**Background**

Small factories move one collaborative robot between several jobs in a shift, and someone has to unbolt the tool each time. They need an automatic tool changer: one half on the wrist, one half on each tool, and a holder where a tool waits. Many of these cells have no compressed air, and the wrist's few control lines already serve the tool.

**Goals**

- Carry a 33 kg payload, centred 100 mm from the tool flange, at 2 g including gravity; at rest, bear 1,000 N axially, 80 N m in bending or 80 N m in torsion.
- Keep hold of the tool when power or air fails.
- Change tools unattended; the robot may push or pull with at most 100 N. A person must also be able to release a tool without tools.
- Repeat within ±0.05 mm and ±0.25° of twist. Any two halves must couple.
- Add at most 35 mm to the arm and 500 g with all lines fitted, inside a 140 mm circle.
- Pass two air lines for 4 mm hose and two for 6 mm hose, from -0.9 to 10 bar, and sixteen electrical lines at 24 V and up to 1.5 A a line, 36 W in all. Coupled contacts meet IP54. Customers change the mix of lines later.
- The holder carries 50 N; heavier tools get their own support.

**Constraints**

- Both flanges follow ISO 9409-1-50-4-M6. Wrist and tools are up to 80 mm across beside their flanges; hoses and cables pass outside that.
- Cables have M8 eight-pole A-coded connectors.
- The holder mounts on two M6 bolts 40 to 50 mm apart and covers at most 100 × 140 mm.
- 400 sets a year, at a making cost under 1,200 euros a set.
- The maker is a precision machining shop. Tooling for any one part may cost 3,000 euros at most, and one fitter assembles the sets with hand tools and a small press.

The designer's answer:

**What the arm asks of the joint**

33 kg at 2 g is 647 N. Its centre lies some 120 mm from the joint, which makes 78 N m, or at most 81 N m about the tipping edge with its pull added, so the static 80 N m sets the scale. The robot may push with only 100 N, and there may be no air, so the lock must live on that push.

**Holding 80 N m without power**

1. **The robot's own motion works the lock.** An air piston needs supply that many cells lack, plus a valve for each robot. A motor takes control lines and adds cost. Instead, the tool half slides out of a fork-shaped holder, and the fork turns the lock.

2. **Two T-shaped lugs, gripped by two sliding pads.**
   - A bayonet would drag contacts 45 mm from the axis sideways by 24 mm in a 30° turn.
   - Locking balls touch at a point: an 8 mm ball with 740 N on aluminium presses at about 3,200 MPa, so both halves would need hardened rings.
   - Pads with flat ramps press on about 10 mm² at each lug end, or 74 MPa.

3. **Lugs in one piece with the robot plate, 20 mm apart.**
   - Tipped diagonally, the halves pivot on an edge 35 mm from the axis, so the four lug ends have levers of 49, 35, 35 and 21 mm. The farthest takes 80,000 × 49 / (49² + 2 × 35² + 21²) = 740 N.
   - The head is 4.9 mm thick and 7.8 mm wide at the neck. With the load 3.2 mm out, it sees about 76 MPa, which is low for 7075-T6.

4. **Ramps of 14°, backed by springs.**
   - Locked, each short spring gives 76 N. Two light springs that open the pads take 8 N, which leaves 68 N a pad.
   - At a greased friction of 0.12 the pads draw the halves together with 2 × 68 / (tan 20.8° + 0.12) = 270 N.
   - Four air lines at 10 bar part them with 2 × 35 + 2 × 38 = 146 N; seals and contacts need an estimated 70 N more.

5. **Levers with a closed cam slot.**
   - The fork could spread sprung pads directly and save the levers, but the grip would then rest on friction. Bending can put 1,280 N on one pad. At a friction of 0.05 that pushes it out with 1,280 × (tan 11.1° - 0.05) = 188 N, against 68 N.
   - The cam passes a crest at 96° and falls 0.2 mm to its stop at 110°. If a ramp slips, the spring support bottoms after 0.9 mm and the cam holds the pad.
   - The slot's outer flank also pulls a wedged pad back.

6. **Sliding force.** The cam makes three quarters of its lift in the first 36°, before the ramps meet. Each lever then needs an estimated 0.14 N m. The fork's knob acts 6.75 mm from the pivot, so two levers take 2 × 0.14 / 0.00675 = 41 N of the 100 N allowed. To release by hand, a finger pushes a locked lever back by its outward tooth, 11 mm from the pivot; at an estimated 0.12 N m that takes about 11 N.

**Thirty millimetres between flanges**

7. **The tool's centring recess sets the stack.** The tool half is 20 mm high and the recess takes 6 mm, so the lugs stop at 13.9 mm. Pads 8 mm high slide under a 2.2 mm roof, stiffened by a 2.5 mm land. The robot plate is 10 mm thick.

8. **Land and pedestals locate the halves.** The 59 mm land has 0.03 mm of radial play. Pedestals under the lugs have 0.025 mm a side in their slots, which is 0.11° of twist at 12.5 mm; at 0.02 mm, flanks at their tight limits would overlap by 0.008 mm. The round ends are held to js7 and ±0.008 mm, because at js8 and ±0.012 mm they could overlap by 0.01 mm. The gap in the land has 0.2 mm a side: at 0.03 mm the land's tips, 24.5 mm from the axis, would touch at 0.07° and take the torsion first. 80 N m of torsion bears on one round end of each pedestal, 3.2 kN each, or about 260 MPa on 2.5 × 5 mm.

9. **The tool half splits 8.2 mm below the mating face.** The split opens the fork groove, lever rooms and pad room to plain milling. Four M5 screws join the housings; the far pair is at least 35 mm from the tipping edge, so each sees 80,000 / (2 × 35) = 1,140 N against some 8 kN of proof load.

**Lines that can be changed later**

10. **Three click-in modules on each half.** T-studs slide in from the mating face, and two ball plungers hold each module. Air pressure pushes a module against the floor of its pockets, so the clicks don't carry it. One seat faces the rear and two lie 45° either side of the front, which leaves the sides to the fork.

11. **Air and electrics.** Two 2.7 mm channels run inside the halves from M5 ports. The air module has two lines with M7 fittings. Each of two electrical modules passes eight lines from an M8 connector through sprung pins, inside a lip gasket. Connectors and large fittings point along the axis and clear a 90 mm circle round wrist and tool.

**The fork**

12. **Flat 4 mm stainless sheet in a 4.4 mm groove.** A 35 mm cut-out lets the 25.5 mm rear module sit within the plate, which keeps it to 126 × 89 mm. 50 N at 92.8 mm from the bolts gives 26 MPa across the bolt slots.

**Making 400 a year**

- Housings, robot plate and module bodies: milled from 7075-T6, with turned rounds where needed, and anodised. A casting die breaks the tooling limit, and the fits would still need milling.
- Levers: 42CrMo4, milled, hardened to 50 HRC, blackened, bore ground. Pads: 42CrMo4, milled and blackened.
- Spring supports: milled phosphor bronze. Sliders: milled acetal.
- Holder: laser-cut 304, hooks milled, polished.
- Gaskets: compression-moulded nitrile in a small mould.
- Circuit boards: etched FR4.
- Springs: coiled from spring steel wire, the short ones with ground ends.
- Bought: 618/3 bearings, pins, screws, plungers, fittings, O-rings, contact blocks, M8 connectors.

**Assembly and service**

1. Put spring, support, bearings and lever into each pad; the roller pin makes them captive.
2. Join the pads with long springs and sliders, and lower the lock into the upturned middle housing.
3. Add the pivot pins, grease cams and ramps, hold the levers locked, and close with the bottom housing and screws.
4. Fit face rings, small fittings and the robot plate's dowel.
5. Press the ball plungers into the modules, screw in connector shells and large fittings, and put on the spigot rings. Solder contacts and connector insert to each board, lower it into its module and pot it. Bond the gaskets.
6. Slide in the modules, then slide the tool half into the fork. A module pulls out by hand; grease reaches the cams through two holes in the land.

**Check against the brief**

- Payload, 1,000 N and 80 N m: against some 500 MPa of yield, the lugs see 76 MPa and the pedestals, in torsion, 260 MPa; the screws see 1.1 of 8 kN. The roof over the pads and fatigue at 2 g have to be worked out, then proof-tested.
- Hold without power or air: met by springs and cams.
- Unattended changes: the fork works the lock, but this goal isn't met until catches and switches are in.
- Push and pull within 100 N: sliding takes about 40 N greased, an estimated 72 N with poor grease and ramps at the end of their tolerance, without the drag of the tool's weight on the fork; joining takes an estimated 70 N at most. To be tested, sliding with the catches fitted.
- Release by hand: each locked lever has a tooth within a finger's reach; force to be tested, with the catches fitted.
- Repeatability: position met, ±0.045 mm with land and recess at their limits, and 0.025 + 2 × 0.012 = 0.049 mm towards the gap in the land, where the flanks stop it. Twist met, ±0.11° at nominal sizes and, with slots and pedestals at their loosest, (0.025 + 0.0075 + 2 × 0.008) / 12.5, or ±0.22°.
- Any two halves couple: met. At their tight limits the flanks keep 2 × 0.025 - 4 × 0.012 = 0.002 mm, and the round ends 0.025 - 0.0075 - 2 × 0.008 = 0.0015 mm a side. That is little, so each half must pass a gauge after anodising.
- Added length: met, 30 mm. Mass on the arm: met, 396 g. Circle: met, 125 mm without hoses, and 140 mm with them if the 4 mm hoses turn within 23 mm of their fittings.
- Lines: met, four hoses and 2 × 8 wires on M8 connectors; the seats are alike, so the mix can change.
- Air from -0.9 to 10 bar: leak test to be done. Electrical rating: met by the bought contacts (30 V, 3 A) and connectors (30 V, 1.5 A); the boards' tracks are to be tested. IP54: to be tested.
- Holder load: met, 26 MPa, or 79 MPa with the arm's 100 N on top, against some 200 MPa of yield. Footprint: met, 126 × 89 mm. Bolt spacing: met, 40 to 50 mm.
- Flanges: met, but the wrist screws' heads may be no wider than 12 mm, and the tool's screws find only 7 mm of full thread. Clearance round an 80 mm wrist or tool: met, with the backs of the robot's electrical modules flush with the wrist's face.
- One fitter: hand tools, soldering iron and press do every step; the hours for 400 sets aren't worked out yet.
- Cost: not costed, which must be done before release. The passive lock, catalogue bearings, flat holder and shared electrical housing shape serve it.
- Tooling: only the gasket needs a mould; its price is not costed and needs a quote under 3,000 euros.

**Weak spots, accepted unless a change is named**

- With a weak spring and a friction of 0.1, a ramp can slip under 80 N m. The joint then opens about 0.2 mm at the lugs before the cam holds it. That is outside ±0.05 mm, so stiffer short springs or flatter ramps must be worked out within the arm's push.
- The ramps need grease; dry, they draw with an estimated 150 N, short of the 146 + 70 = 216 N against them, so tests must set a greasing interval.
- No second catch guards a lever. One knocked over its crest falls into a hollow at 82°, which still keeps its pad behind the lug heads. A second knock could drop 33 kg, so each lever must get a sprung catch that only the fork or a deliberate finger lifts; its room has to be worked out, and the drag of both catches and of the tool's weight together must fit in the 100 - 72 = 28 N left for sliding.
- No sensor reports the lock's state. The holder must get two switches, wired to the cell's controller, that let the arm take a tool out of the fork only with both levers at their locked stops; their place and cost have to be worked out.
- Contacts are unsealed when the halves are apart.

The model that follows still lacks the catches and the switches. They hold up its release, because a tool could fall without them.

design.py (build123d, millimetres) builds the pieces and their assembly, and ends with product, the parts list, where each made piece names the folder of its shop programs. Part 1 of 2:

FILE: design.py
"""Passive cobot tool changer: a robot half, a tool half with the lock, and the fork holder that works the lock."""

from math import cos, radians, sin, sqrt, tan

from build123d import *


# Each half has its mating face at z = 0, looking up; +x points to the air ports, the way out of the holder.
BODY_D = 74.5
SEAT_AT = 35
SEAT_ANGLES = (45, -45, 180)
PORT_FACE, PORT_FACE_W = 33.2, 23
HORN_ANGLE, SCOOP_R = 22, 6.5
REAR_FLAT = 34.5
CORNER_R = 2
EDGE_R = 1
BREAK = 0.4
LEAD_IN = 0.3

# Flanges to ISO 9409-1-50-4-M6
BOLT_CIRCLE = 50
BOLT = 6
BOLT_HOLE = 6.5
BOLT_SINK_D = 12.6  # ISO 15065 countersink for M6: 0.3 round the 12 mm heads of the wrist screws
BOLT_SINK_Z = -3.6
BOLT_THREAD = 8  # 7 of full thread and the tap's lead
REGISTER_D = 31.5  # H7 recess, g6 spigot
REGISTER_PLAY = 0.02
SPIGOT_H = 2.5
RECESS_DEPTH = 6
BOSS_D = 63  # h8
BOSS_CHAMFER = 0.8
DOWEL_D, DOWEL_L = 6, 10
ROBOT_DOWEL_DEPTH, TOOL_DOWEL_DEPTH = 6.5, 6
REAM_STOCK, REAM_RUN = 0.2, 0.6
PITCH = {5: 0.8, 6: 1, 7: 1, 8: 0.5}

# Heights
ROBOT_T = 10
TOOL_T = 20
RIM_T = 12.5
RIM_R = 1.5
SPLIT = 8.2  # leaves the fork 0.4 of play, twice its sheet's tolerance

# Land, slots and lugs
LAND_D, LAND_H = 59, 2.5
LAND_GAP = 17
LAND_TIP_R, LAND_THROAT_R = 5, 6.5
LAND_PLAY, LAND_AIR = 0.03, 0.1
LAND_GAP_PLAY = 0.2  # a side, so that the pedestals alone stop a twist
PEDESTAL_PLAY = 0.025  # a side: 0.11 degrees of twist either way
END_BAND = 0.008  # plus or minus on the places of the round ends; flanks have the coupling band
COUPLING_BAND = 0.012
LUG_PITCH = 20
SLOT_L, SLOT_W = 25, 10
PEDESTAL_H = 2
LUG_L, LUG_W = 22.8, 7.8
LUG_H = TOOL_T - RECESS_DEPTH - LAND_AIR  # coupled, the heads stay out of the tool's centring recess
NECK_L = 14
NECK_R = 2.5  # the smallest cutter that reaches under the heads
HEAD_UNDER = 10.1
RAMP = 14  # degrees; greased, it holds 80 N m from a friction of 0.1 up
CAM_HOLE_D, CAM_HOLE_AT = 4, (-5, 24)  # open to the cams, which are greased through them
INDEX_HOLE_D, INDEX_HOLE_X = 2.7, -22.2
INDEX_HOLE_DEPTH = 4

# Built-in air channels
PORT, PORT_PITCH, PORT_Z = 5, 10.6, -4.6
PORT_THREAD = 4.5
CHANNEL_D, RISER_X = 2.7, 26.2
CROSS_CHANNEL_D, CHANNEL_OVERRUN = 2.8, 0.5
FACE_RING = (2.57, 1.78)
RING_SEAT_D, RING_SEAT_DEPTH = 6.7, 1.5  # squeezed 16 %, the ring spreads outward and keeps its bore; no undercutter enters a 6 mm mouth
RING_GRIP_D, RING_RIB_R = 5.8, 1.1  # three ribs hold the ring in

# Fork grooves
GROOVE_TOP = 3.8
GROOVE_Y = 29.6
GROOVE_REAR_Y = 15.5
GROOVE_END_R = 3.15
SIDE_FLARE, REAR_FLARE = 2.4, 1.5
FLARE_TIP = 0.3
SIDE_FLARE_SPAN = (75, 115)
REAR_FLARE_SPAN = (10, -7.5)
FINGER_CUT_Y, FINGER_CUT_X = 31.8, (-12, 2)

# Holder
HOLDER_L, HOLDER_W, HOLDER_T = 126, 89, 4
PARK_X = 112.8
MOUNT_SLOT_X, MOUNT_SLOT_W, MOUNT_SPANS = 20, 6.5, (40, 50)
CUT_X, CUT_W, FORK_W = 45, 35, 66
SHOULDER_X, SHOULDER_R = 85.3, 10
TIP_X = 125
KNOB_R, KNOB_Y = 3, 32.75
KNOB_X = HOLDER_L - KNOB_R
NOTCH_ANGLE, NOTCH_FLANK = 145, 58

# Levers: two teeth for the fork's knob, a heel for the finger, and a cam slot that drives the roller pin in and draws it back
PIVOT_Y = 26
LEVER_T = 4.2
LOCK_Z = -(GROOVE_TOP + SPLIT) / 2
TOOTH_AT, TOOTH_W, TOOTH_ANGLES = 10.5, 3.8, (65, -19)
ROOT_R = 3.4
HEEL = 6.4
LEVER_SWING = 110  # the slot's ends are the stops; the fork lets go at 105
CAM_BASE, CAM_SLOT_W = 6.3, 3.2
# Lever angle: the pin's lift. The hollow at 82 holds the pre-lock, the fall past the crest at 96 the lock
CAM_LAW = {0: 0, 12: 1.2, 24: 2.3, 36: 2.98, 48: 3.37, 60: 3.67, 71: 3.83, 82: 3.66, 96: 3.9, 103: 3.85, LEVER_SWING: 3.7}
CAM_LIFT = max(CAM_LAW.values())
CAM_R, CAM_THROW, CAM_ANGLE = 10.4, 3.2, 190  # the rim round the slot
LEVER_ROOM_R, LEVER_ROOM_SHIFT = 13.8, 0.4
PIN_D, PIN_BORE = 3, 3.05  # a pivot pin is located by its 3 H7 seat in the middle housing, and has play in lever and bottom housing
PIVOT_PIN_L, PIVOT_PIN_PLAY = 14, 0.6  # ISO 2338 lets it be 0.5 longer
PIVOT_HOLE_TOP = 1  # the pin is pushed home, 2.7 past the bearing's track; a flat drill leaves 0.9 of land over it
PIVOT_HOLE_FOOT = PIVOT_HOLE_TOP - PIVOT_PIN_L - PIVOT_PIN_PLAY
ROLLER_PIN_L = 9.8  # a DIN 5402 needle roller, which is never over length
ROLLER_D, ROLLER_W, ROLLER_SPLIT_D = 7, 2, 4.6  # bearing 618/3
ROLLER_Y = PIVOT_Y - CAM_BASE
TRACK_W, PIN_GROOVE_W = 7.4, 3.6

# Lock pads, spring supports and sliders
ROOF, PAD_T, PAD_PLAY = 2.2, 8, 0.1
PAD_FLOOR = ROOF + PAD_T + PAD_PLAY
PAD_Z = -ROOF - PAD_T / 2
JAW_Y = 12
PAD_BACK, PAD_L = 17, 37.8
LEDGE_CUT, LEDGE_Z = 5.5, -8.9  # ledges in the corners of the pads' room keep the tool's bolt holes blind
RELIEF_L, RELIEF_CUT, RELIEF_H = 6, 4, 1.5  # under the pads' back corners, clear of the ledges
TONGUE_W, TONGUE_Y = 7.8, 3.9
EAR_W, EAR_Y = 10, 24.3
GAP_L, GAP_Y = 24.5, 14.3  # the lever's way between the ears
MILL_R, FINE_R = 2.2, 1.6  # inside corners, for cutters of 4 and 3 mm
JAW_NOSE_R = 0.5
GRIP_TRAVEL, PAD_TRAVEL = 3, 3.8  # the ramps may meet 0.6 sooner or later, which is 0.15 of height
GRIP_BAND = 0.03  # plus or minus on the heights of the roof and of the ramps of lugs and pads, so that any two halves lock tight
SUPPORT_T, SUPPORT_GAP, SUPPORT_STROKE = 7.8, 4.8, 1.6
SUPPORT_BACK, SUPPORT_WEB, SUPPORT_HORN = 6.2, 1.2, 2  # back and horns from the pin's axis
SUPPORT_CHAMFER = (FINE_R, 1.3)  # across and along: it clears the window's round corners, so that the back bottoms flat
WINDOW_W = ROLLER_D + PAD_PLAY
RIB_L = 12
# Locked, 76 N against the long springs' 8 N: the greased ramps draw the halves together with 270 N
SHORT_SPRING = {"wire": 1.1, "outer": 6, "active_coils": 4, "free_length": 10.4, "fitted_length": 8.7}
LONG_SPRING = {"wire": 0.35, "outer": 2.5, "active_coils": 56, "free_length": 37, "fitted_length": 29}  # they only hold the levers open
SHORT_BORE, LONG_BORE = 6.2, 2.7
SHORT_SEAT_Y = ROLLER_Y - SUPPORT_BACK - SHORT_SPRING["fitted_length"]
LONG_SEAT_Y = LONG_SPRING["fitted_length"] / 2
SLIDER_W = 4.6
RUNNER_W, RUNNER_H = 2.8, 1
SLIDER_L = 2 * (JAW_Y - PAD_TRAVEL)
SLIDER_X = (PAD_L - SLIDER_W) / 2
TRACK_TOP = ROLLER_W + PAD_PLAY - GROOVE_TOP
PIN_GROOVE_H = ROLLER_PIN_L / 2 + PAD_PLAY

# Housing screws, each in a spigot that locates the housings
SCREW, SCREW_L, SCREW_HEAD = 5, 10, (8.5, 3.7)
SCREW_CIRCLE, SCREW_ANGLE = 51.5, 24
SCREW_HOLE, SCREW_SINK_D, SCREW_SINK_DEPTH = 5.5, 9, 6
SCREW_THREAD = 8.8
PILOT_D, PILOT_H, PILOT_PLAY, PILOT_AIR = 7.2, 3.3, 0.06, 0.2
LIGHTENING_D, LIGHTENING_FLOOR = 10, 1.5
LIGHTENING_AT = [(8.3, 23.5), (-8.3, 23.5), (-25.2, 0), (-8.3, -23.5), (8.3, -23.5)]

# Modules: the seat's face is x = 0
MODULE_W, MODULE_CORNER_R = 25.5, 4
STUD_PITCH, STUD_Z = 15, -3
SEAT_NECK_W, SEAT_HEAD_W, SEAT_LIP, SEAT_DEPTH = 6, 8.3, 2, 4.2
STUD_PLAY = 0.05
PLUNGER_D, PLUNGER_L, PLUNGER_BALL, PLUNGER_PROUD = 4, 5, 3, 0.7  # the ball as seated in its hole; free, it stands out 0.8
PLUNGER_COLLAR, PLUNGER_SINK_D, PLUNGER_TIGHT = (4.6, 1), 4.7, 0.02
CLICK_D, CLICK_DEPTH = 2.5, 0.8  # the ball bears on the hole's edge at 56 degrees: a module holds 27 N
CLICK_LEAD_D, CLICK_LEAD_Z = 3, 1  # a countersink that leads the ball over the seat's edge
ELECTRIC_L, ELECTRIC_T = 27, 10
SEAL_X = 14.3
DISH_D, DISH_DEPTH = 23, 1.2
GASKET_SEAT_D, GASKET_SEAT_DEPTH = 21, 3
GASKET_BORE, GASKET_LIP_H, GASKET_LIP_T = 16.6, 2.2, 0.95
GASKET_FOOT_H, GASKET_SQUEEZE = 2, 0.25
PLUG_X, PLUG_THREAD = 16.2, 8
WELL_D, WELL_X, WELL_W, WELL_R = 14, 6.2, 13, 3
WELL_DEPTH = 7
CONTACT_X, CONTACT_PITCH, CONTACT_D = 10.3, 2.54, 1.9
PAD_TOP, PIN_TIP = -0.2, 1.2  # coupled, the pins are pressed in by two thirds of their stroke
PAD_CARRIER_TOP, PIN_CARRIER_TOP = -0.5, -1.8
TIP_D, TIP_L, TIP_STROKE = 1.3, 3, 1.5
TAIL_D, PLUG_TAIL_D, PLUG_TAIL_CIRCLE, TAIL_PROUD = 0.7, 0.4, 4.4, 0.6
TAIL_HOLE, PLUG_TAIL_HOLE = 0.9, 0.6
BOARD_T, BOARD_Z, BOARD_GAP, BOARD_LEDGE = 1, -5.6, 0.2, 1
RESIN_HOLE_D, RESIN_HOLE_AT = 1.4, (20.9, 1.8)
PLUG_COLLAR, PLUG_L, PLUG_BORE = (10, 2), 10, 6  # M8 A-coded, IEC 61076-2-104
PLUG_KEY_ANGLE, PLUG_KEY_GAP, PLUG_KEY_D = 180, 66, 1  # the gap at the key lets the tails into the board one way only
INSERT_D = 5.9
AIR_L, TOOL_AIR_T, ROBOT_AIR_T = 23, 10.5, 8.5
AIR_X, AIR_PITCH, AIR_PORT, AIR_BORE = 16.3, 11.4, 7, 4
AIR_THREAD = 5.5
SOCKET_D, SOCKET_CHAMFER = 7, 1.1
NIPPLE_PLAY, NIPPLE_H, NIPPLE_CHAMFER = 0.1, 4.6, 0.5
NIPPLE_RING = (5, 1)
NIPPLE_GROOVE_D, NIPPLE_GROOVE_W, NIPPLE_GROOVE_Z = 5.3, 1.3, 2.1  # the greased ring is squeezed 15 %

# Push-in fittings: thread, its length, body diameter and length, hose, clear bore
SMALL_FITTING = (PORT, 3.8, 8, 10.5, 4, 2.7)
SMALL_SEAL_T = 0.6
LARGE_FITTING = (AIR_PORT, 4, 9.8, 13.5, 6, 4)
COLLAR_GAP, COLLAR_T, COLLAR_SLEEVE = 0.6, 1.9, 4

# Where the halves lie
FACE_Z = TOOL_AIR_T + LARGE_FITTING[3] + COLLAR_GAP + COLLAR_T
ROBOT_Y, ROBOT_DROP, ROBOT_LEAN = 105, 3, 5

UP = (Align.CENTER, Align.CENTER, Align.MIN)
DOWN = (Align.CENTER, Align.CENTER, Align.MAX)
OUTWARD = (Align.MIN, Align.CENTER)
ABOVE = (Align.CENTER, Align.MIN)


def polar(radius, angle, centre=(0, 0)):
    return (centre[0] + radius * cos(radians(angle)), centre[1] + radius * sin(radians(angle)))


def pair(x, y):
    return [(x, y), (x, -y)]


LUGS = [(LUG_PITCH / 2, 0), (-LUG_PITCH / 2, 0)]
BOLTS = [polar(BOLT_CIRCLE / 2, 45 + 90 * k) for k in range(4)]
DOWEL_AT = (BOLT_CIRCLE / 2, 0)
SCREWS = [polar(SCREW_CIRCLE / 2, a) for a in (SCREW_ANGLE, 180 - SCREW_ANGLE, 180 + SCREW_ANGLE, -SCREW_ANGLE)]
RISERS = pair(RISER_X, PORT_PITCH / 2)
AIR_WAYS = pair(AIR_X, AIR_PITCH / 2)
CONTACTS = [(CONTACT_X + CONTACT_PITCH * row, CONTACT_PITCH * (k - 1.5)) for row in (0.5, -0.5) for k in range(4)]
PLUG_TAILS = [*(polar(PLUG_TAIL_CIRCLE / 2, PLUG_KEY_ANGLE + PLUG_KEY_GAP / 2 + (360 - PLUG_KEY_GAP) / 6 * k) for k in range(7)), (0, 0)]


# Features that several pieces share


def level(z):
    return Plane.XY.offset(z)


def drilled(at, along, *steps, point=140, mouth=0):
    """The room of a hole: (diameter, depth) steps, the drill's point and a chamfered mouth."""
    first = steps[0][0] / 2
    outline, depth = [(0, 0), (first + mouth, 0)] if mouth else [(0, 0)], mouth
    for d, to in steps:
        outline += [(d / 2, depth), (d / 2, to)]
        depth = to
    outline.append((0, depth + steps[-1][0] / 2 / tan(radians(point / 2))))
    with BuildPart() as hole:
        with BuildSketch(Plane.XZ):
            Polygon(*outline, align=None)
        revolve(axis=Axis.Z)
    return Plane(at, z_dir=along).location * hole.part


def tap_drill(size, depth):
    return (size - PITCH[size], depth + 1.55 * PITCH[size])


def tapped(at, along, size, depth):
    return drilled(at, along, (size, depth), tap_drill(size, depth))


def reamed(at, along, d, depth, point=140):
    return drilled(at, along, (d, depth), (d - REAM_STOCK, depth + REAM_RUN), point=point, mouth=LEAD_IN)


def edges_at(builder, z):
    return builder.edges().filter_by(Plane.XY).filter_by_position(Axis.Z, z - 0.001, z + 0.001)


def body_outline():
    foot = (PORT_FACE, PORT_FACE_W / 2)
    horn = polar(2 * BODY_D, 90 - HORN_ANGLE, foot)
    with BuildSketch() as outline:
        Circle(BODY_D / 2)
        Rectangle(BODY_D, BODY_D / 2, align=OUTWARD)
        for at, angle in [(REAR_FLAT, 135), (REAR_FLAT, -135), *((SEAT_AT, a) for a in SEAT_ANGLES)]:
            with PolarLocations(at, 1, angle):
                Rectangle(BODY_D, BODY_D, align=OUTWARD, mode=Mode.SUBTRACT)
        Polygon(*pair(*foot), *pair(*horn)[::-1], align=None, mode=Mode.SUBTRACT)
        fillet(outline.vertices().filter_by(lambda v: v.X < SEAT_AT / 2 or v.X > PORT_FACE + BREAK), CORNER_R)
        fillet(outline.vertices().sort_by_distance((PORT_FACE, 0, 0))[:2], SCOOP_R)
    return outline.sketch


def slots_outline(play=0):
    with BuildSketch() as slots:
        with Locations(*LUGS):
            SlotOverall(SLOT_L - 2 * play, SLOT_W - 2 * play, rotation=90)
    return slots.sketch


def lugs_outline():
    with BuildSketch() as lugs:
        with Locations(*LUGS):
            SlotOverall(LUG_L, LUG_W, rotation=90)
    return lugs.sketch


def land_outline(play=0, slot_play=0, gap_play=0):
    """The C-shaped land; with play, the recess that takes it."""
    with BuildSketch() as land:
        Circle(LAND_D / 2 + play)
        add(slots_outline(slot_play), mode=Mode.SUBTRACT)
        with Locations(LUGS[0]):
            Rectangle(LAND_D, LAND_GAP - 2 * gap_play, align=OUTWARD, mode=Mode.SUBTRACT)
        for end, radius in ((-1, LAND_TIP_R), (0, LAND_THROAT_R)):
            on_gap = land.vertices().filter_by(lambda v: abs(abs(v.Y) - LAND_GAP / 2 + gap_play) < 0.001)
            fillet(on_gap.group_by(Axis.X)[end], radius + play)
    return land.sketch


def stud_outline(width):
    """Two U shapes across y and z that run out at the mating face."""
    with BuildSketch() as studs:
        with Locations((STUD_PITCH / 2, 0), (-STUD_PITCH / 2, 0)):
            SlotCenterToCenter(-2 * STUD_Z, width, rotation=90)
        Rectangle(2 * MODULE_W, MODULE_W, align=ABOVE, mode=Mode.SUBTRACT)
    return studs.sketch


def seat_pockets():
    """The T-pockets of the three module seats, each with a hole for the click."""
    with BuildPart() as seat:
        for width, start, end in ((SEAT_NECK_W, 0, SEAT_LIP), (SEAT_HEAD_W, SEAT_LIP, SEAT_DEPTH)):
            with BuildSketch(Plane.YZ.offset(SEAT_AT - start)):
                add(stud_outline(width))
            extrude(amount=start - end)
        for x, y in pair(SEAT_AT, STUD_PITCH / 2):
            add(drilled((x, y, STUD_Z), (-1, 0, 0), (CLICK_D, SEAT_DEPTH + CLICK_DEPTH)))
            add(drilled((x, y, CLICK_LEAD_Z), (-1, 0, 0), (CLICK_LEAD_D, SEAT_DEPTH), point=90))
    return [Rot(Z=angle) * seat.part for angle in SEAT_ANGLES]


def air_channels():
    """M5 ports whose channels turn up to the mating face."""
    rooms = []
    for x, y in RISERS:
        rooms.append(tapped((PORT_FACE, y, PORT_Z), (-1, 0, 0), PORT, PORT_THREAD))
        rooms.append(drilled((PORT_FACE, y, PORT_Z), (-1, 0, 0), (CROSS_CHANNEL_D, PORT_FACE - x + CHANNEL_OVERRUN)))
        rooms.append(drilled((x, y, 0), (0, 0, -1), (CHANNEL_D, CHANNEL_OVERRUN - PORT_Z)))
    return rooms


def ring_seat_outline():
    with BuildSketch() as seats:
        with Locations(*RISERS):
            Circle(RING_SEAT_D / 2)
            with PolarLocations(RING_GRIP_D / 2 + RING_RIB_R, 3):
                Circle(RING_RIB_R, mode=Mode.SUBTRACT)
        fillet(seats.vertices(), RING_RIB_R)
    return seats.sketch


def flare_paths():
    """Centre line and size of each 45 degree lead-in on the lips of the fork grooves."""
    paths = []
    for side in (1, -1):
        start, end = SIDE_FLARE_SPAN
        arc = [polar(BODY_D / 2 + FLARE_TIP, side * a) for a in (start, (start + end) / 2, end)]
        line = [polar(t, side * 45, polar(REAR_FLAT + FLARE_TIP, side * 135)) for t in (REAR_FLARE_SPAN[0] + 2 * SIDE_FLARE, REAR_FLARE_SPAN[1])]
        paths += [(Edge.make_three_point_arc(*arc), SIDE_FLARE), (Edge.make_line(*line), REAR_FLARE)]
    return paths


def flares(z, way):
    rooms = []
    for path, size in flare_paths():
        with BuildPart() as flare:
            with BuildSketch(level(z - way * BREAK)):
                SlotArc(path, 2 * (size + FLARE_TIP))
            extrude(amount=size + FLARE_TIP / 2 + BREAK, dir=(0, 0, way))
            chamfer(edges_at(flare, z + way * (size + FLARE_TIP / 2)), size + FLARE_TIP / 2)
        rooms.append(flare.part)
    return rooms


def groove_outline():
    knob_x, shoulder = KNOB_X - PARK_X, SHOULDER_X - PARK_X - CUT_W / 2
    with BuildSketch() as grooves:
        Polygon((-HOLDER_W / 2, GROOVE_REAR_Y), (shoulder + GROOVE_REAR_Y, GROOVE_REAR_Y), (shoulder + GROOVE_Y, GROOVE_Y),
                (knob_x + GROOVE_END_R, GROOVE_Y), (knob_x + GROOVE_END_R, HOLDER_W / 2), (-HOLDER_W / 2, HOLDER_W / 2), align=None)
        fillet(grooves.vertices().filter_by(lambda v: v.X > -SEAT_AT and v.Y < SEAT_AT), GROOVE_END_R)
        mirror(about=Plane.XZ)
    return grooves.sketch


def pad_room_outline(corner_cut=0):
    with BuildSketch() as room:
        Rectangle(PAD_L + 2 * PAD_PLAY, 2 * PAD_BACK + PAD_PLAY)
        if corner_cut:
            chamfer(room.vertices(), corner_cut)
        fillet(room.vertices(), MILL_R)
        RectangleRounded(EAR_W + 2 * PAD_PLAY, 2 * PIVOT_Y, MILL_R)
        fillet(room.vertices().sort_by_distance((0, 0, 0))[:4], FINE_R)
    return room.sketch


def rib_outline():
    """Two walls between the slots, which guide the pads' tongues."""
    with BuildSketch() as ribs:
        Rectangle(LUG_PITCH - SLOT_W, RIB_L)
        Rectangle(TONGUE_W + 2 * PAD_PLAY, RIB_L, mode=Mode.SUBTRACT)
    return ribs.sketch


def track_outline(width):
    """Room for the travel of a bearing, or of the roller pin's end."""
    with BuildSketch() as tracks:
        with Locations(*pair(0, ROLLER_Y - CAM_LIFT / 2)):
            SlotCenterToCenter(CAM_LIFT, width, rotation=90)
    return tracks.sketch


def runner_groove_outline():
    """Grooves in both housings that keep the sliders out of the slots."""
    with BuildSketch() as grooves:
        with PolarLocations((PAD_L - RUNNER_W) / 2, 2):
            SlotCenterToCenter(SLIDER_L, RUNNER_W + 2 * PAD_PLAY, rotation=90)
    return grooves.sketch


def lever_room_outline():
    with BuildSketch() as rooms:
        with Locations(*pair(-LEVER_ROOM_SHIFT, PIVOT_Y - LEVER_ROOM_SHIFT)):
            Circle(LEVER_ROOM_R)
    return rooms.sketch


def finger_cut_outline():
    (rear, front), reach = FINGER_CUT_X, HOLDER_W / 2 - FINGER_CUT_Y
    with BuildSketch() as cuts:
        Polygon((rear, FINGER_CUT_Y), (front, FINGER_CUT_Y), (front + reach, HOLDER_W / 2), (rear - reach, HOLDER_W / 2), align=None)
        fillet(cuts.vertices().group_by(Axis.Y)[0], GROOVE_END_R)
        mirror(about=Plane.XZ)
    return cuts.sketch


def ramp_depth(y):
    """How far the underside of a lug's head lies from the mating face."""
    return HEAD_UNDER + (y - LUG_L / 2) * tan(radians(RAMP))


def neck_outline():
    """The two notches, across y and z, that make a lug a T."""
    with BuildSketch() as notches:
        Polygon((NECK_L / 2, PEDESTAL_H), (LUG_L, PEDESTAL_H), (LUG_L, ramp_depth(LUG_L)), (NECK_L / 2, ramp_depth(NECK_L / 2)), align=None)
        fillet(notches.vertices().group_by(Axis.X)[0].sort_by(Axis.Y)[-1], NECK_R)
        mirror(about=Plane.YZ)
    return notches.sketch


# Robot half, tool half and holder


def make_robot_plate():
    with BuildPart() as plate:
        extrude(body_outline(), amount=-ROBOT_T)
        fillet(edges_at(plate, -ROBOT_T), EDGE_R)
        chamfer(edges_at(plate, 0), BREAK)
        extrude(land_outline(LAND_PLAY, PEDESTAL_PLAY, LAND_GAP_PLAY), amount=-(LAND_H + LAND_AIR), mode=Mode.SUBTRACT)
        with BuildSketch(Plane.XZ.rotated((0, 0, 45))):
            with Locations((LAND_D / 2 + LAND_PLAY, 0)):
                RegularPolygon(BREAK, 4)
        revolve(axis=Axis.Z, revolution_arc=270, mode=Mode.SUBTRACT)
        with BuildPart() as pedestals:
            extrude(slots_outline(PEDESTAL_PLAY), amount=PEDESTAL_H)
            fillet(edges_at(pedestals, PEDESTAL_H), EDGE_R)
        with BuildPart() as lugs:
            extrude(level(PEDESTAL_H) * lugs_outline(), amount=LUG_H - PEDESTAL_H)
            fillet(edges_at(lugs, LUG_H), EDGE_R)
            extrude(Plane.YZ * neck_outline(), amount=LUG_PITCH, both=True, mode=Mode.SUBTRACT)
        with Locations((0, 0, -ROBOT_T)):
            Cylinder((REGISTER_D - REGISTER_PLAY) / 2, SPIGOT_H, align=DOWN)
        chamfer(edges_at(plate, -ROBOT_T - SPIGOT_H), BOSS_CHAMFER)
        for x, y in BOLTS:
            add(drilled((x, y, 0), (0, 0, -1), (BOLT_SINK_D, -BOLT_SINK_Z), point=90), mode=Mode.SUBTRACT)
        with Locations(*BOLTS):
            Hole(BOLT_HOLE / 2)
        add(reamed((*DOWEL_AT, -ROBOT_T), (0, 0, 1), DOWEL_D, ROBOT_DOWEL_DEPTH), mode=Mode.SUBTRACT)
        add(drilled((INDEX_HOLE_X, 0, -LAND_H), (0, 0, -1), (INDEX_HOLE_D, INDEX_HOLE_DEPTH)), mode=Mode.SUBTRACT)
        for room in air_channels() + seat_pockets():
            add(room, mode=Mode.SUBTRACT)
    return plate.part


def make_middle_housing():
    with BuildPart() as housing:
        extrude(body_outline(), amount=-SPLIT)
        chamfer(edges_at(housing, 0), BREAK)
        extrude(slots_outline(), amount=-SPLIT, mode=Mode.SUBTRACT)
        extrude(land_outline(), amount=LAND_H)
        fillet(edges_at(housing, LAND_H), EDGE_R)
        with BuildSketch(level(-SPLIT)):
            add(pad_room_outline())
            add(rib_outline(), mode=Mode.SUBTRACT)
        extrude(amount=SPLIT - ROOF, mode=Mode.SUBTRACT)
        chamfer(housing.faces().sort_by(Axis.Z)[0].inner_wires().edges(), LEAD_IN)
        with BuildSketch(level(-SPLIT)):
            add(groove_outline())
            add(lever_room_outline())
        extrude(amount=SPLIT - GROOVE_TOP, mode=Mode.SUBTRACT)
        extrude(level(-ROOF) * track_outline(TRACK_W), amount=ROOF + TRACK_TOP, mode=Mode.SUBTRACT)
        extrude(level(-ROOF) * track_outline(PIN_GROOVE_W), amount=ROOF + LOCK_Z + PIN_GROOVE_H, mode=Mode.SUBTRACT)
        extrude(level(-ROOF) * runner_groove_outline(), amount=RUNNER_H, mode=Mode.SUBTRACT)
        with BuildSketch(level(-SPLIT)):
            with Locations(*SCREWS):
                Circle((PILOT_D - PILOT_PLAY) / 2)
        extrude(amount=-PILOT_H)
        chamfer(edges_at(housing, -SPLIT - PILOT_H), LEAD_IN)
        for x, y in SCREWS:
            add(tapped((x, y, -SPLIT - PILOT_H), (0, 0, 1), SCREW, SCREW_THREAD), mode=Mode.SUBTRACT)
        for x, y in pair(0, PIVOT_Y):
            add(reamed((x, y, -GROOVE_TOP), (0, 0, 1), PIN_D, GROOVE_TOP + PIVOT_HOLE_TOP, point=180), mode=Mode.SUBTRACT)
        for x, y in pair(*CAM_HOLE_AT):
            add(drilled((x, y, LAND_H), (0, 0, -1), (CAM_HOLE_D, LAND_H + GROOVE_TOP), mouth=LEAD_IN), mode=Mode.SUBTRACT)
        add(drilled((INDEX_HOLE_X, 0, LAND_H), (0, 0, -1), (INDEX_HOLE_D, INDEX_HOLE_DEPTH), mouth=LEAD_IN), mode=Mode.SUBTRACT)
        extrude(ring_seat_outline(), amount=RING_SEAT_DEPTH, dir=(0, 0, -1), mode=Mode.SUBTRACT)
        for room in air_channels() + seat_pockets() + flares(-GROOVE_TOP, 1):
            add(room, mode=Mode.SUBTRACT)
    return housing.part


def make_bottom_housing():
    with BuildPart() as housing:
        extrude(level(-SPLIT) * body_outline(), amount=SPLIT - RIM_T)
        fillet(edges_at(housing, -RIM_T), RIM_R)
        extrude(finger_cut_outline(), amount=RIM_T, dir=(0, 0, -1), mode=Mode.SUBTRACT)
        for room in flares(-SPLIT, -1):
            add(room, mode=Mode.SUBTRACT)
        with Locations((0, 0, -RIM_T)):
            Cylinder(BOSS_D / 2, TOOL_T - RIM_T, align=DOWN)
        chamfer(edges_at(housing, -TOOL_T), BOSS_CHAMFER)
        add(drilled((0, 0, -TOOL_T), (0, 0, 1), (REGISTER_D, RECESS_DEPTH), point=180, mouth=BOSS_CHAMFER), mode=Mode.SUBTRACT)
        extrude(slots_outline(), amount=-TOOL_T, mode=Mode.SUBTRACT)
        extrude(pad_room_outline(), amount=LEDGE_Z, mode=Mode.SUBTRACT)
        extrude(pad_room_outline(LEDGE_CUT), amount=-PAD_FLOOR, mode=Mode.SUBTRACT)
        chamfer(housing.faces().sort_by(Axis.Z)[-1].inner_wires().edges(), LEAD_IN)
        extrude(track_outline(PIN_GROOVE_W), amount=LOCK_Z - PIN_GROOVE_H, mode=Mode.SUBTRACT)
        extrude(runner_groove_outline(), amount=-(PAD_FLOOR + RUNNER_H + PAD_PLAY), mode=Mode.SUBTRACT)
        with Locations(*LIGHTENING_AT):
            Cylinder(LIGHTENING_D / 2, TOOL_T - LIGHTENING_FLOOR, align=DOWN, mode=Mode.SUBTRACT)
        for x, y in SCREWS:
            add(drilled((x, y, -TOOL_T), (0, 0, 1), (SCREW_SINK_D, SCREW_SINK_DEPTH), (SCREW_HOLE, TOOL_T)), mode=Mode.SUBTRACT)
            add(drilled((x, y, -SPLIT), (0, 0, -1), (PILOT_D, PILOT_H + PILOT_AIR), point=180, mouth=LEAD_IN), mode=Mode.SUBTRACT)
        for x, y in BOLTS:
            add(tapped((x, y, -TOOL_T), (0, 0, 1), BOLT, BOLT_THREAD), mode=Mode.SUBTRACT)
        add(reamed((*DOWEL_AT, -TOOL_T), (0, 0, 1), DOWEL_D, TOOL_DOWEL_DEPTH), mode=Mode.SUBTRACT)
        for x, y in pair(0, PIVOT_Y):
            add(reamed((x, y, -SPLIT), (0, 0, -1), PIN_BORE, -PIVOT_HOLE_FOOT - SPLIT), mode=Mode.SUBTRACT)
    return housing.part


def holder_outline():
    knob = (KNOB_X, KNOB_Y)
    notch = polar(2 * KNOB_R, NOTCH_ANGLE, knob)
    flank = polar(KNOB_R, NOTCH_FLANK + 90, notch)
    mouth = (flank[0] - (flank[1] - FORK_W / 2) / tan(radians(NOTCH_FLANK)), FORK_W / 2)
    tip = (TIP_X, KNOB_Y + sqrt(KNOB_R**2 - (TIP_X - KNOB_X) ** 2))
    throat, shoulder, flare = (CUT_X, CUT_W / 2), (SHOULDER_X, CUT_W / 2), (SHOULDER_X + (FORK_W - CUT_W) / 2, FORK_W / 2)
    front, rear = (TIP_X, HOLDER_W / 2), (0, HOLDER_W / 2)
    with BuildSketch() as plate:
        with BuildLine():
            Polyline(tip, front, rear, (0, 0), (CUT_X, 0), throat, shoulder, flare, mouth, flank)
            ThreePointArc(flank, polar(KNOB_R, 90, notch), polar(KNOB_R, NOTCH_ANGLE, knob))
            ThreePointArc(polar(KNOB_R, NOTCH_ANGLE, knob), polar(KNOB_R, -90, knob), tip)
        make_face()
        for corner, radius in ((rear, CORNER_R), (front, KNOB_R), (tip, 2 * KNOB_R), (throat, KNOB_R), (shoulder, SHOULDER_R), (flare, KNOB_R), (mouth, KNOB_R)):
            fillet(plate.vertices().sort_by_distance((*corner, 0))[0], radius)
        with Locations((MOUNT_SLOT_X, sum(MOUNT_SPANS) / 4)):
            SlotCenterToCenter((MOUNT_SPANS[1] - MOUNT_SPANS[0]) / 2, MOUNT_SLOT_W, rotation=90, mode=Mode.SUBTRACT)
        mirror(about=Plane.XZ)
    return plate.sketch


def make_holder():
    with BuildPart() as holder:
        extrude(holder_outline(), amount=HOLDER_T, dir=(0, 0, 1))
        chamfer(edges_at(holder, 0) + edges_at(holder, HOLDER_T), BREAK)
    return holder.part


# The lock


def lever_outline():
    with BuildSketch() as lever:
        with Locations(polar(CAM_THROW, CAM_ANGLE)):
            Circle(CAM_R)
        for angle in (90, sum(TOOTH_ANGLES) / 2):
            with PolarLocations(HEEL, 1, angle):
                Rectangle(CAM_R, 4 * CAM_R, align=OUTWARD, mode=Mode.SUBTRACT)
        for angle in TOOTH_ANGLES:
            with PolarLocations(TOOTH_AT / 2, 1, angle):
                SlotCenterToCenter(TOOTH_AT, TOOTH_W)
        with Locations(polar(KNOB_Y - PIVOT_Y, sum(TOOTH_ANGLES) / 2)):
            Circle(ROOT_R, mode=Mode.SUBTRACT)
        fillet(lever.vertices().filter_by(lambda v: v.X < -CAM_R or Vector(v).length < CAM_R), MILL_R)
    return lever.sketch


def cam_slot_outline():
    """The springs keep the roller pin on the inner flank; the outer flank draws a wedged pad back."""
    play = (CAM_SLOT_W - PIN_D) / 2
    with BuildSketch() as slot:
        with BuildLine(mode=Mode.PRIVATE):
            track = Spline(*(polar(CAM_BASE + lift + play, -90 - angle) for angle, lift in CAM_LAW.items()))
        SlotArc(track, CAM_SLOT_W)
    return slot.sketch


def make_lever():
    with BuildPart() as lever:
        extrude(lever_outline(), amount=LEVER_T / 2, both=True)
        Hole(PIN_BORE / 2)
        chamfer(edges_at(lever, LEVER_T / 2) + edges_at(lever, -LEVER_T / 2), LEAD_IN)
        extrude(cam_slot_outline(), amount=LEVER_T, both=True, mode=Mode.SUBTRACT)
    return lever.part


def pad_outline():
    with BuildSketch() as pad:
        for y, end, width in ((TONGUE_Y, JAW_Y, TONGUE_W), (JAW_Y, PAD_BACK, PAD_L), (PAD_BACK, EAR_Y, EAR_W)):
            with Locations((0, y)):
                Rectangle(width, end - y, align=ABOVE)
        tip, front, back, ear = pad.vertices().group_by(Axis.Y)
        for corners, radius in ((tip + ear, EDGE_R), (front.sort_by(Axis.X)[1:3] + back.sort_by(Axis.X)[::3], MILL_R), (back.sort_by(Axis.X)[1:3], FINE_R)):
            fillet([pad.vertices().sort_by_distance(corner.center())[0] for corner in corners], radius)
    return pad.sketch


def window_outline():
    """Takes the support and both bearings. The short spring presses them against its round end, by which the pad is also drawn back."""
    start, end = ROLLER_Y - SUPPORT_BACK - SUPPORT_STROKE, ROLLER_Y + (ROLLER_D - WINDOW_W) / 2
    with BuildSketch() as window:
        with Locations((0, start)):
            Rectangle(WINDOW_W, end - start, align=ABOVE)
        fillet(window.vertices().group_by(Axis.Y)[0], FINE_R)
        with Locations((0, end)):
            Circle(WINDOW_W / 2)
    return window.sketch


def jaw_outline():
    """A jaw across y and z: its ramp matches the underside of a lug's head."""
    with BuildSketch() as jaw:
        Polygon((JAW_Y, 0), (JAW_Y, -ramp_depth(JAW_Y - GRIP_TRAVEL)), (PIVOT_Y, -ramp_depth(PIVOT_Y - GRIP_TRAVEL)), (PIVOT_Y, 0), align=None)
        fillet(jaw.vertices().group_by(Axis.X)[0].sort_by(Axis.Y)[0], JAW_NOSE_R)
    return jaw.sketch


def gap_outline():
    """Across x and z."""
    with BuildSketch() as gap:
        with Locations((0, LOCK_Z)):
            SlotOverall(GAP_L, SPLIT - GROOVE_TOP)
    return gap.sketch


def relief_outline():
    """The two ends of a pad, outside the lugs' heads."""
    with BuildSketch() as reliefs:
        back, front = PAD_L / 2 - RELIEF_L, PAD_L / 2 - RELIEF_L + RELIEF_CUT
        Polygon((PAD_L, 0), (PAD_L, PAD_BACK), (back, PAD_BACK), (front, PAD_BACK - RELIEF_CUT), (front, 0), align=None)
        mirror(about=Plane.YZ)
    return reliefs.sketch


def make_lock_pad():
    with BuildPart() as pad:
        extrude(level(-ROOF) * pad_outline(), amount=-PAD_T)
        chamfer(edges_at(pad, -ROOF), LEAD_IN)
        for side in (1, -1):
            with BuildSketch(Plane.YZ.offset(side * (TONGUE_W / 2 + MILL_R))):
                Rectangle(PIVOT_Y, TOOL_T, align=(Align.MIN, Align.MAX))
                add(jaw_outline(), mode=Mode.SUBTRACT)
            extrude(amount=side * PAD_L, mode=Mode.SUBTRACT)
        extrude(level(-ROOF - PAD_T) * relief_outline(), amount=RELIEF_H, dir=(0, 0, 1), mode=Mode.SUBTRACT)
        extrude(window_outline(), amount=-TOOL_T, mode=Mode.SUBTRACT)
        extrude(Plane.XZ.offset(-EAR_Y) * gap_outline(), amount=EAR_Y - GAP_Y, mode=Mode.SUBTRACT)
        add(drilled((0, EAR_Y, PAD_Z), (0, -1, 0), (SHORT_BORE, EAR_Y - SHORT_SEAT_Y), point=180), mode=Mode.SUBTRACT)
        for x in (SLIDER_X, -SLIDER_X):
            add(drilled((x, JAW_Y, LOCK_Z), (0, 1, 0), (LONG_BORE, LONG_SEAT_Y - JAW_Y), point=180, mouth=LEAD_IN), mode=Mode.SUBTRACT)
    return pad.part


def support_outline():
    with BuildSketch() as support:
        with Locations((0, -SUPPORT_BACK)):
            Rectangle(WINDOW_W - PAD_PLAY, SUPPORT_BACK - SUPPORT_HORN, align=ABOVE)
        chamfer(support.vertices().group_by(Axis.Y)[0], *SUPPORT_CHAMFER, reference=support.edges().sort_by(Axis.Y)[0])
        Circle(ROLLER_D / 2, mode=Mode.SUBTRACT)
    return support.sketch


def make_spring_support():
    """A fork that straddles the lever, with a saddle for each bearing."""
    with BuildPart() as support:
        extrude(support_outline(), amount=SUPPORT_T / 2, both=True)
        with Locations((0, SUPPORT_WEB - SUPPORT_BACK, 0)):
            Box(EAR_W, SUPPORT_BACK, SUPPORT_GAP, align=(Align.CENTER, Align.MIN, Align.CENTER), mode=Mode.SUBTRACT)
    return support.part


def make_slider():
    """Sleeves a long spring, keeps it from the lug, and stops the pads when no lugs are in."""
    with BuildPart() as slider:
        with Locations((0, 0, PAD_T / 2 - PAD_FLOOR)):
            Box(SLIDER_W, SLIDER_L, PAD_T)
            with Locations(((SLIDER_W - RUNNER_W) / 2, 0)):
                Box(RUNNER_W, SLIDER_L, PAD_T + 2 * RUNNER_H)
        with Locations(*(Plane((0, side * SLIDER_L / 2, LOCK_Z), z_dir=(0, side, 0)) for side in (1, -1))):
            CounterSinkHole(LONG_BORE / 2, LONG_BORE / 2 + LEAD_IN, counter_sink_angle=90)
    return slider.part


def coil(sizes):
    with BuildPart() as spring:
        Cylinder(sizes["outer"] / 2, sizes["fitted_length"], align=UP)
        Hole(sizes["outer"] / 2 - sizes["wire"])
    return spring.part


def make_short_spring():
    return coil(SHORT_SPRING)


def make_long_spring():
    return coil(LONG_SPRING)


# Modules


def module_outline(length):
    with BuildSketch() as outline:
        Rectangle(length, MODULE_W, align=OUTWARD)
        fillet(outline.vertices().group_by(Axis.X)[-1], MODULE_CORNER_R)
    return outline.sketch


def module_blank(length, thickness):
    """A block with two T-studs, bored for the click plungers."""
    with BuildPart() as blank:
        extrude(module_outline(length), amount=-thickness)
        fillet((edges_at(blank, 0) + edges_at(blank, -thickness)).filter_by(lambda e: e.center().X > EDGE_R), EDGE_R)
        for width, start, end in ((SEAT_NECK_W, 0, SEAT_LIP + STUD_PLAY), (SEAT_HEAD_W, SEAT_LIP + STUD_PLAY, SEAT_DEPTH - STUD_PLAY)):
            with BuildSketch(Plane.YZ.offset(-start)):
                add(stud_outline(width - 2 * STUD_PLAY))
            extrude(amount=start - end)
        for x, y in pair(STUD_PLAY - SEAT_DEPTH, STUD_PITCH / 2):
            steps = (PLUNGER_SINK_D, PLUNGER_COLLAR[1]), (PLUNGER_D, PLUNGER_L), (PLUNGER_D - REAM_STOCK, PLUNGER_L + REAM_RUN)
            add(drilled((x, y, STUD_Z), (1, 0, 0), *steps), mode=Mode.SUBTRACT)
    return blank.part


def well_outline(gap=0):
    """The potted room for contacts and board. Its walls and ledge locate the board."""
    with BuildSketch() as well:
        with Locations((WELL_X + gap, 0)):
            Rectangle(PLUG_X - WELL_X - gap, WELL_W - 2 * gap, align=OUTWARD)
        fillet(well.vertices().group_by(Axis.X)[0], WELL_R - gap)
        with Locations((PLUG_X, 0)):
            Circle(WELL_D / 2 - gap)
    return well.sketch


def electric_housing(seat_d, seat_depth):
    with BuildPart() as housing:
        add(module_blank(ELECTRIC_L, ELECTRIC_T))
        add(drilled((SEAL_X, 0, 0), (0, 0, -1), (seat_d, seat_depth), point=180, mouth=BREAK), mode=Mode.SUBTRACT)
        extrude(well_outline(), amount=BOARD_Z, mode=Mode.SUBTRACT)
        extrude(well_outline(BOARD_LEDGE), amount=-WELL_DEPTH, mode=Mode.SUBTRACT)
        with Locations((PLUG_X, 0)):
            Hole(PLUG_THREAD / 2)
    return housing.part


def make_tool_electric_housing():
    return electric_housing(DISH_D, DISH_DEPTH)


def make_robot_electric_housing():
    return electric_housing(GASKET_SEAT_D, GASKET_SEAT_DEPTH)


def make_tool_air_housing():
    with BuildPart() as housing:
        add(module_blank(AIR_L, TOOL_AIR_T))
        with Locations(*AIR_WAYS):
            CounterSinkHole(SOCKET_D / 2, SOCKET_D / 2 + SOCKET_CHAMFER, counter_sink_angle=90)
    return housing.part


def make_robot_air_housing():
    with BuildPart() as housing:
        add(module_blank(AIR_L, ROBOT_AIR_T))
        with Locations(*AIR_WAYS):
            Cylinder((SOCKET_D - NIPPLE_PLAY) / 2, NIPPLE_H, align=UP)
        fillet(edges_at(housing, 0).filter_by(lambda e: e.is_closed), EDGE_R)
        chamfer(edges_at(housing, NIPPLE_H), NIPPLE_CHAMFER)
        with BuildSketch(level(NIPPLE_GROOVE_Z)):
            with Locations(*AIR_WAYS):
                Circle(SOCKET_D / 2)
                Circle(NIPPLE_GROOVE_D / 2, mode=Mode.SUBTRACT)
        extrude(amount=NIPPLE_GROOVE_W, mode=Mode.SUBTRACT)
        for x, y in AIR_WAYS:
            add(tapped((x, y, -ROBOT_AIR_T), (0, 0, 1), AIR_PORT, AIR_THREAD), mode=Mode.SUBTRACT)
        with Locations(*AIR_WAYS):
            Hole(AIR_BORE / 2)
    return housing.part


def gasket_section():
    """A V-ring: a square foot, and a lip that the tool side's dish folds outward."""
    bore, foot, shoulder = GASKET_BORE / 2, GASKET_SEAT_D / 2 + GASKET_SQUEEZE, GASKET_FOOT_H - GASKET_SEAT_DEPTH
    root, tip = (bore, 0), (bore + GASKET_LIP_H, GASKET_LIP_H)
    throat = polar(GASKET_LIP_T, -45, root)
    return [(bore, -GASKET_SEAT_DEPTH), (foot, -GASKET_SEAT_DEPTH), (foot, shoulder), (throat[0], shoulder), throat, polar(GASKET_LIP_T, -45, tip), tip, root]


def make_gasket():
    with BuildPart() as gasket:
        with BuildSketch(Plane.XZ):
            Polygon(*gasket_section(), align=None)
        revolve(axis=Axis.Z)
    return gasket.part


def contact_board():
    """Eight plain tracks from the connector to the contacts"""
    with BuildPart() as board:
        extrude(well_outline(BOARD_GAP), amount=BOARD_T)
        with Locations(*CONTACTS):
            Hole(TAIL_HOLE / 2)
        with Locations((PLUG_X, 0)), Locations(*PLUG_TAILS):
            Hole(PLUG_TAIL_HOLE / 2)
        with Locations(*pair(*RESIN_HOLE_AT)):
            Hole(RESIN_HOLE_D / 2)
    return board.part


def make_tool_board():
    return contact_board()


def make_robot_board():
    """The tool board's outline with its tracks mirrored, so that pin meets like pin."""
    return contact_board()


# Bought parts


def carrier_outline():
    with BuildSketch() as carrier:
        with Locations((CONTACT_X, 0)):
            RectangleRounded(2 * CONTACT_PITCH, 4 * CONTACT_PITCH, EDGE_R)
    return carrier.sketch


def carrier(top):
    with BuildPart() as block:
        extrude(level(top) * carrier_outline(), amount=BOARD_Z + BOARD_T - top)
        with Locations(*CONTACTS):
            Hole(CONTACT_D / 2)
    return block.part


def make_pad_carrier():
    return carrier(PAD_CARRIER_TOP)


def make_pin_carrier():
    return carrier(PIN_CARRIER_TOP)


def contact(top):
    with BuildPart() as pin:
        with Locations((0, 0, BOARD_Z + BOARD_T)):
            Cylinder(CONTACT_D / 2, top - BOARD_Z - BOARD_T, align=UP)
            Cylinder(TAIL_D / 2, BOARD_T + TAIL_PROUD, align=DOWN)
    return pin.part


def make_contact_pad():
    with BuildPart() as target:
        add(contact(PAD_TOP))
        fillet(edges_at(target, PAD_TOP), LEAD_IN)
    return target.part


def make_spring_contact():
    with BuildPart() as barrel:
        add(contact(PAD_CARRIER_TOP))
        Cylinder(TIP_D / 2, TIP_L + TIP_STROKE - PIN_TIP, align=DOWN, mode=Mode.SUBTRACT)
    return barrel.part


def make_contact_tip():
    with BuildPart() as tip:
        with Locations((0, 0, PIN_TIP)):
            Cylinder(TIP_D / 2, TIP_L, align=DOWN)
        fillet(edges_at(tip, PIN_TIP), 0.45 * TIP_D)
    return tip.part


def potting(top):
    with BuildPart() as resin:
        extrude(level(top) * well_outline(), amount=BOARD_Z - top)
        extrude(level(BOARD_Z) * well_outline(BOARD_LEDGE), amount=-WELL_DEPTH - BOARD_Z)
        extrude(level(BOARD_Z) * well_outline(BOARD_GAP), amount=BOARD_T, mode=Mode.SUBTRACT)
        extrude(level(BOARD_Z) * carrier_outline(), amount=WELL_DEPTH, mode=Mode.SUBTRACT)
        with Locations((0, 0, BOARD_Z)):
            with Locations(*pair(*RESIN_HOLE_AT)):
                Cylinder(RESIN_HOLE_D / 2, BOARD_T, align=UP)
            with Locations(*CONTACTS):
                Cylinder(TAIL_D / 2, TAIL_PROUD, align=DOWN, mode=Mode.SUBTRACT)
            with Locations((PLUG_X, 0)):
                Cylinder(INSERT_D / 2, WELL_DEPTH, align=DOWN, mode=Mode.SUBTRACT)
                with Locations(*PLUG_TAILS):
                    Cylinder(PLUG_TAIL_D / 2, BOARD_T + TAIL_PROUD, align=UP, mode=Mode.SUBTRACT)
    return resin.part


def make_tool_potting():
    return potting(-DISH_DEPTH)


def make_robot_potting():
    return potting(-GASKET_SEAT_DEPTH)

def connector_shell(barrel_d, mouth_d):
    """z = 0 is the face that bears on the module's back. The shell is round inside, so it may tighten at any angle."""
    with BuildPart() as shell:
        Cylinder(PLUG_THREAD / 2, ELECTRIC_T - WELL_DEPTH, align=UP)
        with BuildSketch():
            RegularPolygon(PLUG_COLLAR[0] / 2, 6, major_radius=False)
        extrude(amount=-PLUG_COLLAR[1])
        Cylinder(barrel_d / 2, PLUG_L, align=DOWN)
        chamfer(edges_at(shell, -PLUG_L), BREAK)
        with Locations(*((0, 0, -PLUG_COLLAR[1] - 1.5 * k) for k in range(1, 5))):
            Torus(barrel_d / 2, BREAK, mode=Mode.SUBTRACT)
        with Locations((0, 0, ELECTRIC_T - WELL_DEPTH)):
            CounterSinkHole(PLUG_BORE / 2, PLUG_BORE / 2 + LEAD_IN, counter_sink_angle=90)
        with Locations((0, 0, -PLUG_L)):
            Cylinder(mouth_d / 2, PLUG_L / 2, align=UP, mode=Mode.SUBTRACT)
    return shell.part


def make_plug_shell():
    return connector_shell(PLUG_THREAD, PLUG_BORE)


def make_socket_shell():
    return connector_shell(9.6, PLUG_THREAD)


def connector_insert(male):
    """Carries the contacts and the coding key; the board clocks it."""
    top, face = ELECTRIC_T + BOARD_Z, -PLUG_L / 2 if male else BREAK - PLUG_L
    with BuildPart() as insert:
        with Locations((0, 0, top)):
            Cylinder(INSERT_D / 2, top - face, align=DOWN)
            with Locations(*PLUG_TAILS):
                Cylinder(PLUG_TAIL_D / 2, BOARD_T + TAIL_PROUD, align=UP)
        with Locations((0, 0, face)):
            with Locations(*PLUG_TAILS):
                Cylinder(0.3, 4, align=DOWN if male else UP, mode=Mode.ADD if male else Mode.SUBTRACT)
            with PolarLocations((INSERT_D - PLUG_KEY_D) / 2 - PAD_PLAY, 1, PLUG_KEY_ANGLE):
                if male:
                    Cylinder(PLUG_KEY_D / 2, 4, align=DOWN)
                else:
                    Cylinder(PLUG_KEY_D / 2 + 2 * PAD_PLAY, 4, align=UP, mode=Mode.SUBTRACT)
    return insert.part


def make_plug_insert():
    return connector_insert(True)


def make_socket_insert():
    return connector_insert(False)


def fitting(thread, thread_l, d, length, hose, bore):
    """z = 0 is the face that seals on the work."""
    with BuildPart() as body:
        Cylinder(d / 2, length, align=UP)
        chamfer(body.edges().filter_by(GeomType.CIRCLE), BREAK)
        Cylinder(thread / 2, thread_l, align=DOWN)
        with Locations((0, 0, length)):
            CounterBoreHole(hose / 2, hose / 2 + 1, COLLAR_SLEEVE, length - 1)
        with Locations((0, 0, length - COLLAR_SLEEVE)):
            Cylinder(hose / 2 + 1 + BREAK, COLLAR_GAP, align=UP, mode=Mode.SUBTRACT)
        Hole(bore / 2)
    return body.part


def collar(thread, thread_l, d, length, hose, bore):
    with BuildPart() as ring:
        with Locations((0, 0, length + COLLAR_GAP)):
            Cylinder(d / 2, COLLAR_T, align=UP)
            fillet(ring.edges().filter_by(GeomType.CIRCLE), BREAK)
            Cylinder(hose / 2 + 1, COLLAR_GAP + COLLAR_SLEEVE, align=DOWN)
        with Locations((0, 0, length - COLLAR_SLEEVE)):
            Cylinder(hose / 2 + 1 + BREAK, COLLAR_GAP, align=UP)
        with Locations((0, 0, length + COLLAR_GAP + COLLAR_T)):
            CounterSinkHole(hose / 2, hose / 2 + LEAD_IN)
    return ring.part


def make_small_fitting():
    return fitting(*SMALL_FITTING)


def make_small_seal():
    with BuildPart() as washer:
        Cylinder(SMALL_FITTING[2] / 2, SMALL_SEAL_T, align=DOWN)
        Hole(PORT / 2)
    return washer.part


def make_small_collar():
    return collar(*SMALL_FITTING)


def make_large_fitting():
    return fitting(*LARGE_FITTING)


def make_large_collar():
    return collar(*LARGE_FITTING)


def o_ring(bore, cord):
    with BuildPart() as ring:
        Torus((bore + cord) / 2, cord / 2)
    return ring.part


def make_face_ring():
    return o_ring(*FACE_RING)


def make_spigot_ring():
    return o_ring(*NIPPLE_RING)


def make_ball_plunger():
    with BuildPart() as plunger:
        Cylinder((PLUNGER_D + PLUNGER_TIGHT) / 2, PLUNGER_L, align=DOWN)
        Cylinder(PLUNGER_COLLAR[0] / 2, PLUNGER_COLLAR[1], align=DOWN)
        with Locations((0, 0, PLUNGER_PROUD - PLUNGER_BALL / 2)):
            Sphere(PLUNGER_BALL / 2)
    return plunger.part


def dowel(d, length):
    with BuildPart() as pin:
        Cylinder(d / 2, length, align=UP)
        chamfer(pin.edges().filter_by(GeomType.CIRCLE), d / 10)
    return pin.part


def make_pivot_pin():
    return dowel(PIN_D, PIVOT_PIN_L)


def make_roller_pin():
    return dowel(PIN_D, ROLLER_PIN_L)


def make_flange_dowel():
    return dowel(DOWEL_D, DOWEL_L)


def bearing_ring(inside, outside):
    with BuildPart() as ring:
        Cylinder(outside / 2, ROLLER_W, align=UP)
        Hole(inside / 2)
    return ring.part


def make_bearing_inner():
    return bearing_ring(PIN_D, ROLLER_SPLIT_D)


def make_bearing_outer():
    return bearing_ring(ROLLER_SPLIT_D, ROLLER_D)


def make_housing_screw():
    with BuildPart() as screw:
        Cylinder(SCREW_HEAD[0] / 2, SCREW_HEAD[1], align=UP)
        Cylinder(SCREW / 2, SCREW_L, align=DOWN)
        chamfer(edges_at(screw, SCREW_HEAD[1]) + edges_at(screw, -SCREW_L), BREAK)
        with BuildSketch(level(SCREW_HEAD[1])):  # six-lobe T25
            Circle(2.25)
            with PolarLocations(2.45, 6):
                Circle(0.85, mode=Mode.SUBTRACT)
        extrude(amount=-1.9, mode=Mode.SUBTRACT)
    return screw.part


# Places
TOOL = Location((0, 0, FACE_Z))
ROBOT = Location((0, ROBOT_Y, FACE_Z - ROBOT_DROP), (-ROBOT_LEAN, 0, 0))
SIDES = {"left": 1, "right": -1}
LOCK_SIDES = [TOOL, TOOL * Rot(Z=180)]
ALONG_Y = Rot(X=-90)


def seats(half, *angles):
    return [half * Rot(Z=angle) * Pos(SEAT_AT, 0, 0) for angle in angles]


TOOL_AIR, *TOOL_ELECTRIC = seats(TOOL, *SEAT_ANGLES)
ROBOT_AIR, *ROBOT_ELECTRIC = seats(ROBOT, *(-angle for angle in SEAT_ANGLES))
ELECTRIC = TOOL_ELECTRIC + ROBOT_ELECTRIC
PLUGS = [seat * Pos(PLUG_X, 0, -ELECTRIC_T) for seat in ELECTRIC]
SMALL_PORTS = [half * Pos(PORT_FACE + SMALL_SEAL_T, y, PORT_Z) * Rot(Y=90) for half in (TOOL, ROBOT) for _, y in RISERS]
LARGE_PORTS = [seat * Pos(x, y, -t) * Rot(X=180) for seat, t in ((TOOL_AIR, TOOL_AIR_T), (ROBOT_AIR, ROBOT_AIR_T)) for x, y in AIR_WAYS]
ROLLERS = [side * Pos(0, ROLLER_Y, z) for side in LOCK_SIDES for z in (-GROOVE_TOP, -SPLIT - ROLLER_W)]
SPRING_CONTACTS = [seat * Pos(x, y, 0) for seat in ROBOT_ELECTRIC for x, y in CONTACTS]
PLUNGERS = [seat * Pos(x, y, STUD_Z) * Rot(Y=-90) for seat in (*ELECTRIC, TOOL_AIR, ROBOT_AIR) for x, y in pair(STUD_PLAY - SEAT_DEPTH, STUD_PITCH / 2)]


def point(place, x=0, y=0, z=0):
    return list((place * Pos(x, y, z)).position)


def way(place, x=0, y=0, z=0):
    return list((place * Pos(x, y, z)).position - place.position)


if __name__ == "__main__":
    lever, lock_pad, spring_support, slider = make_lever(), make_lock_pad(), make_spring_support(), make_slider()
    short_spring, long_spring, pivot_pin, roller_pin = make_short_spring(), make_long_spring(), make_pivot_pin(), make_roller_pin()
    bearing_inner, bearing_outer, housing_screw = make_bearing_inner(), make_bearing_outer(), make_housing_screw()
    tool_electric, robot_electric, gasket = make_tool_electric_housing(), make_robot_electric_housing(), make_gasket()
    pad_carrier, contact_pad, pin_carrier, spring_contact = make_pad_carrier(), make_contact_pad(), make_pin_carrier(), make_spring_contact()
    plug_shell, plug_insert, socket_shell, socket_insert = make_plug_shell(), make_plug_insert(), make_socket_shell(), make_socket_insert()
    small_fitting, small_collar, large_fitting, large_collar = make_small_fitting(), make_small_collar(), make_large_fitting(), make_large_collar()
    tool_potting, robot_potting, face_ring, spigot_ring = make_tool_potting(), make_robot_potting(), make_face_ring(), make_spigot_ring()
    ball_plunger, contact_tip, tool_board, robot_board = make_ball_plunger(), make_contact_tip(), make_tool_board(), make_robot_board()
    small_seal = make_small_seal()
    assembly = Compound(children=[
        TOOL * Location((-PARK_X, 0, -GROOVE_TOP - HOLDER_T)) * make_holder(),  # Holder-1
        TOOL * make_middle_housing(),  # Middle housing-1
        TOOL * make_bottom_housing(),  # Bottom housing-1
        *[TOOL * Location((x, y, SCREW_SINK_DEPTH - TOOL_T), (180, 0, 0)) * housing_screw for x, y in SCREWS],  # Housing screw
        TOOL * Location((0, PIVOT_Y, LOCK_Z)) * lever,  # Lever-1
        TOOL * Location((0, -PIVOT_Y, LOCK_Z), (180, 0, 0)) * lever,  # Lever-2
        *[side * Location((0, PIVOT_Y, PIVOT_HOLE_TOP - PIVOT_PIN_L)) * pivot_pin for side in LOCK_SIDES],  # Pivot pin
        *[side * lock_pad for side in LOCK_SIDES],  # Lock pad
        *[side * Location((0, ROLLER_Y, PAD_Z)) * spring_support for side in LOCK_SIDES],  # Spring support
        *[side * Location((0, ROLLER_Y, LOCK_Z - ROLLER_PIN_L / 2)) * roller_pin for side in LOCK_SIDES],  # Roller pin
        *[place * bearing_inner for place in ROLLERS],  # Bearing inner
        *[place * bearing_outer for place in ROLLERS],  # Bearing outer
        *[side * Location((0, SHORT_SEAT_Y, PAD_Z)) * ALONG_Y * short_spring for side in LOCK_SIDES],  # Short spring
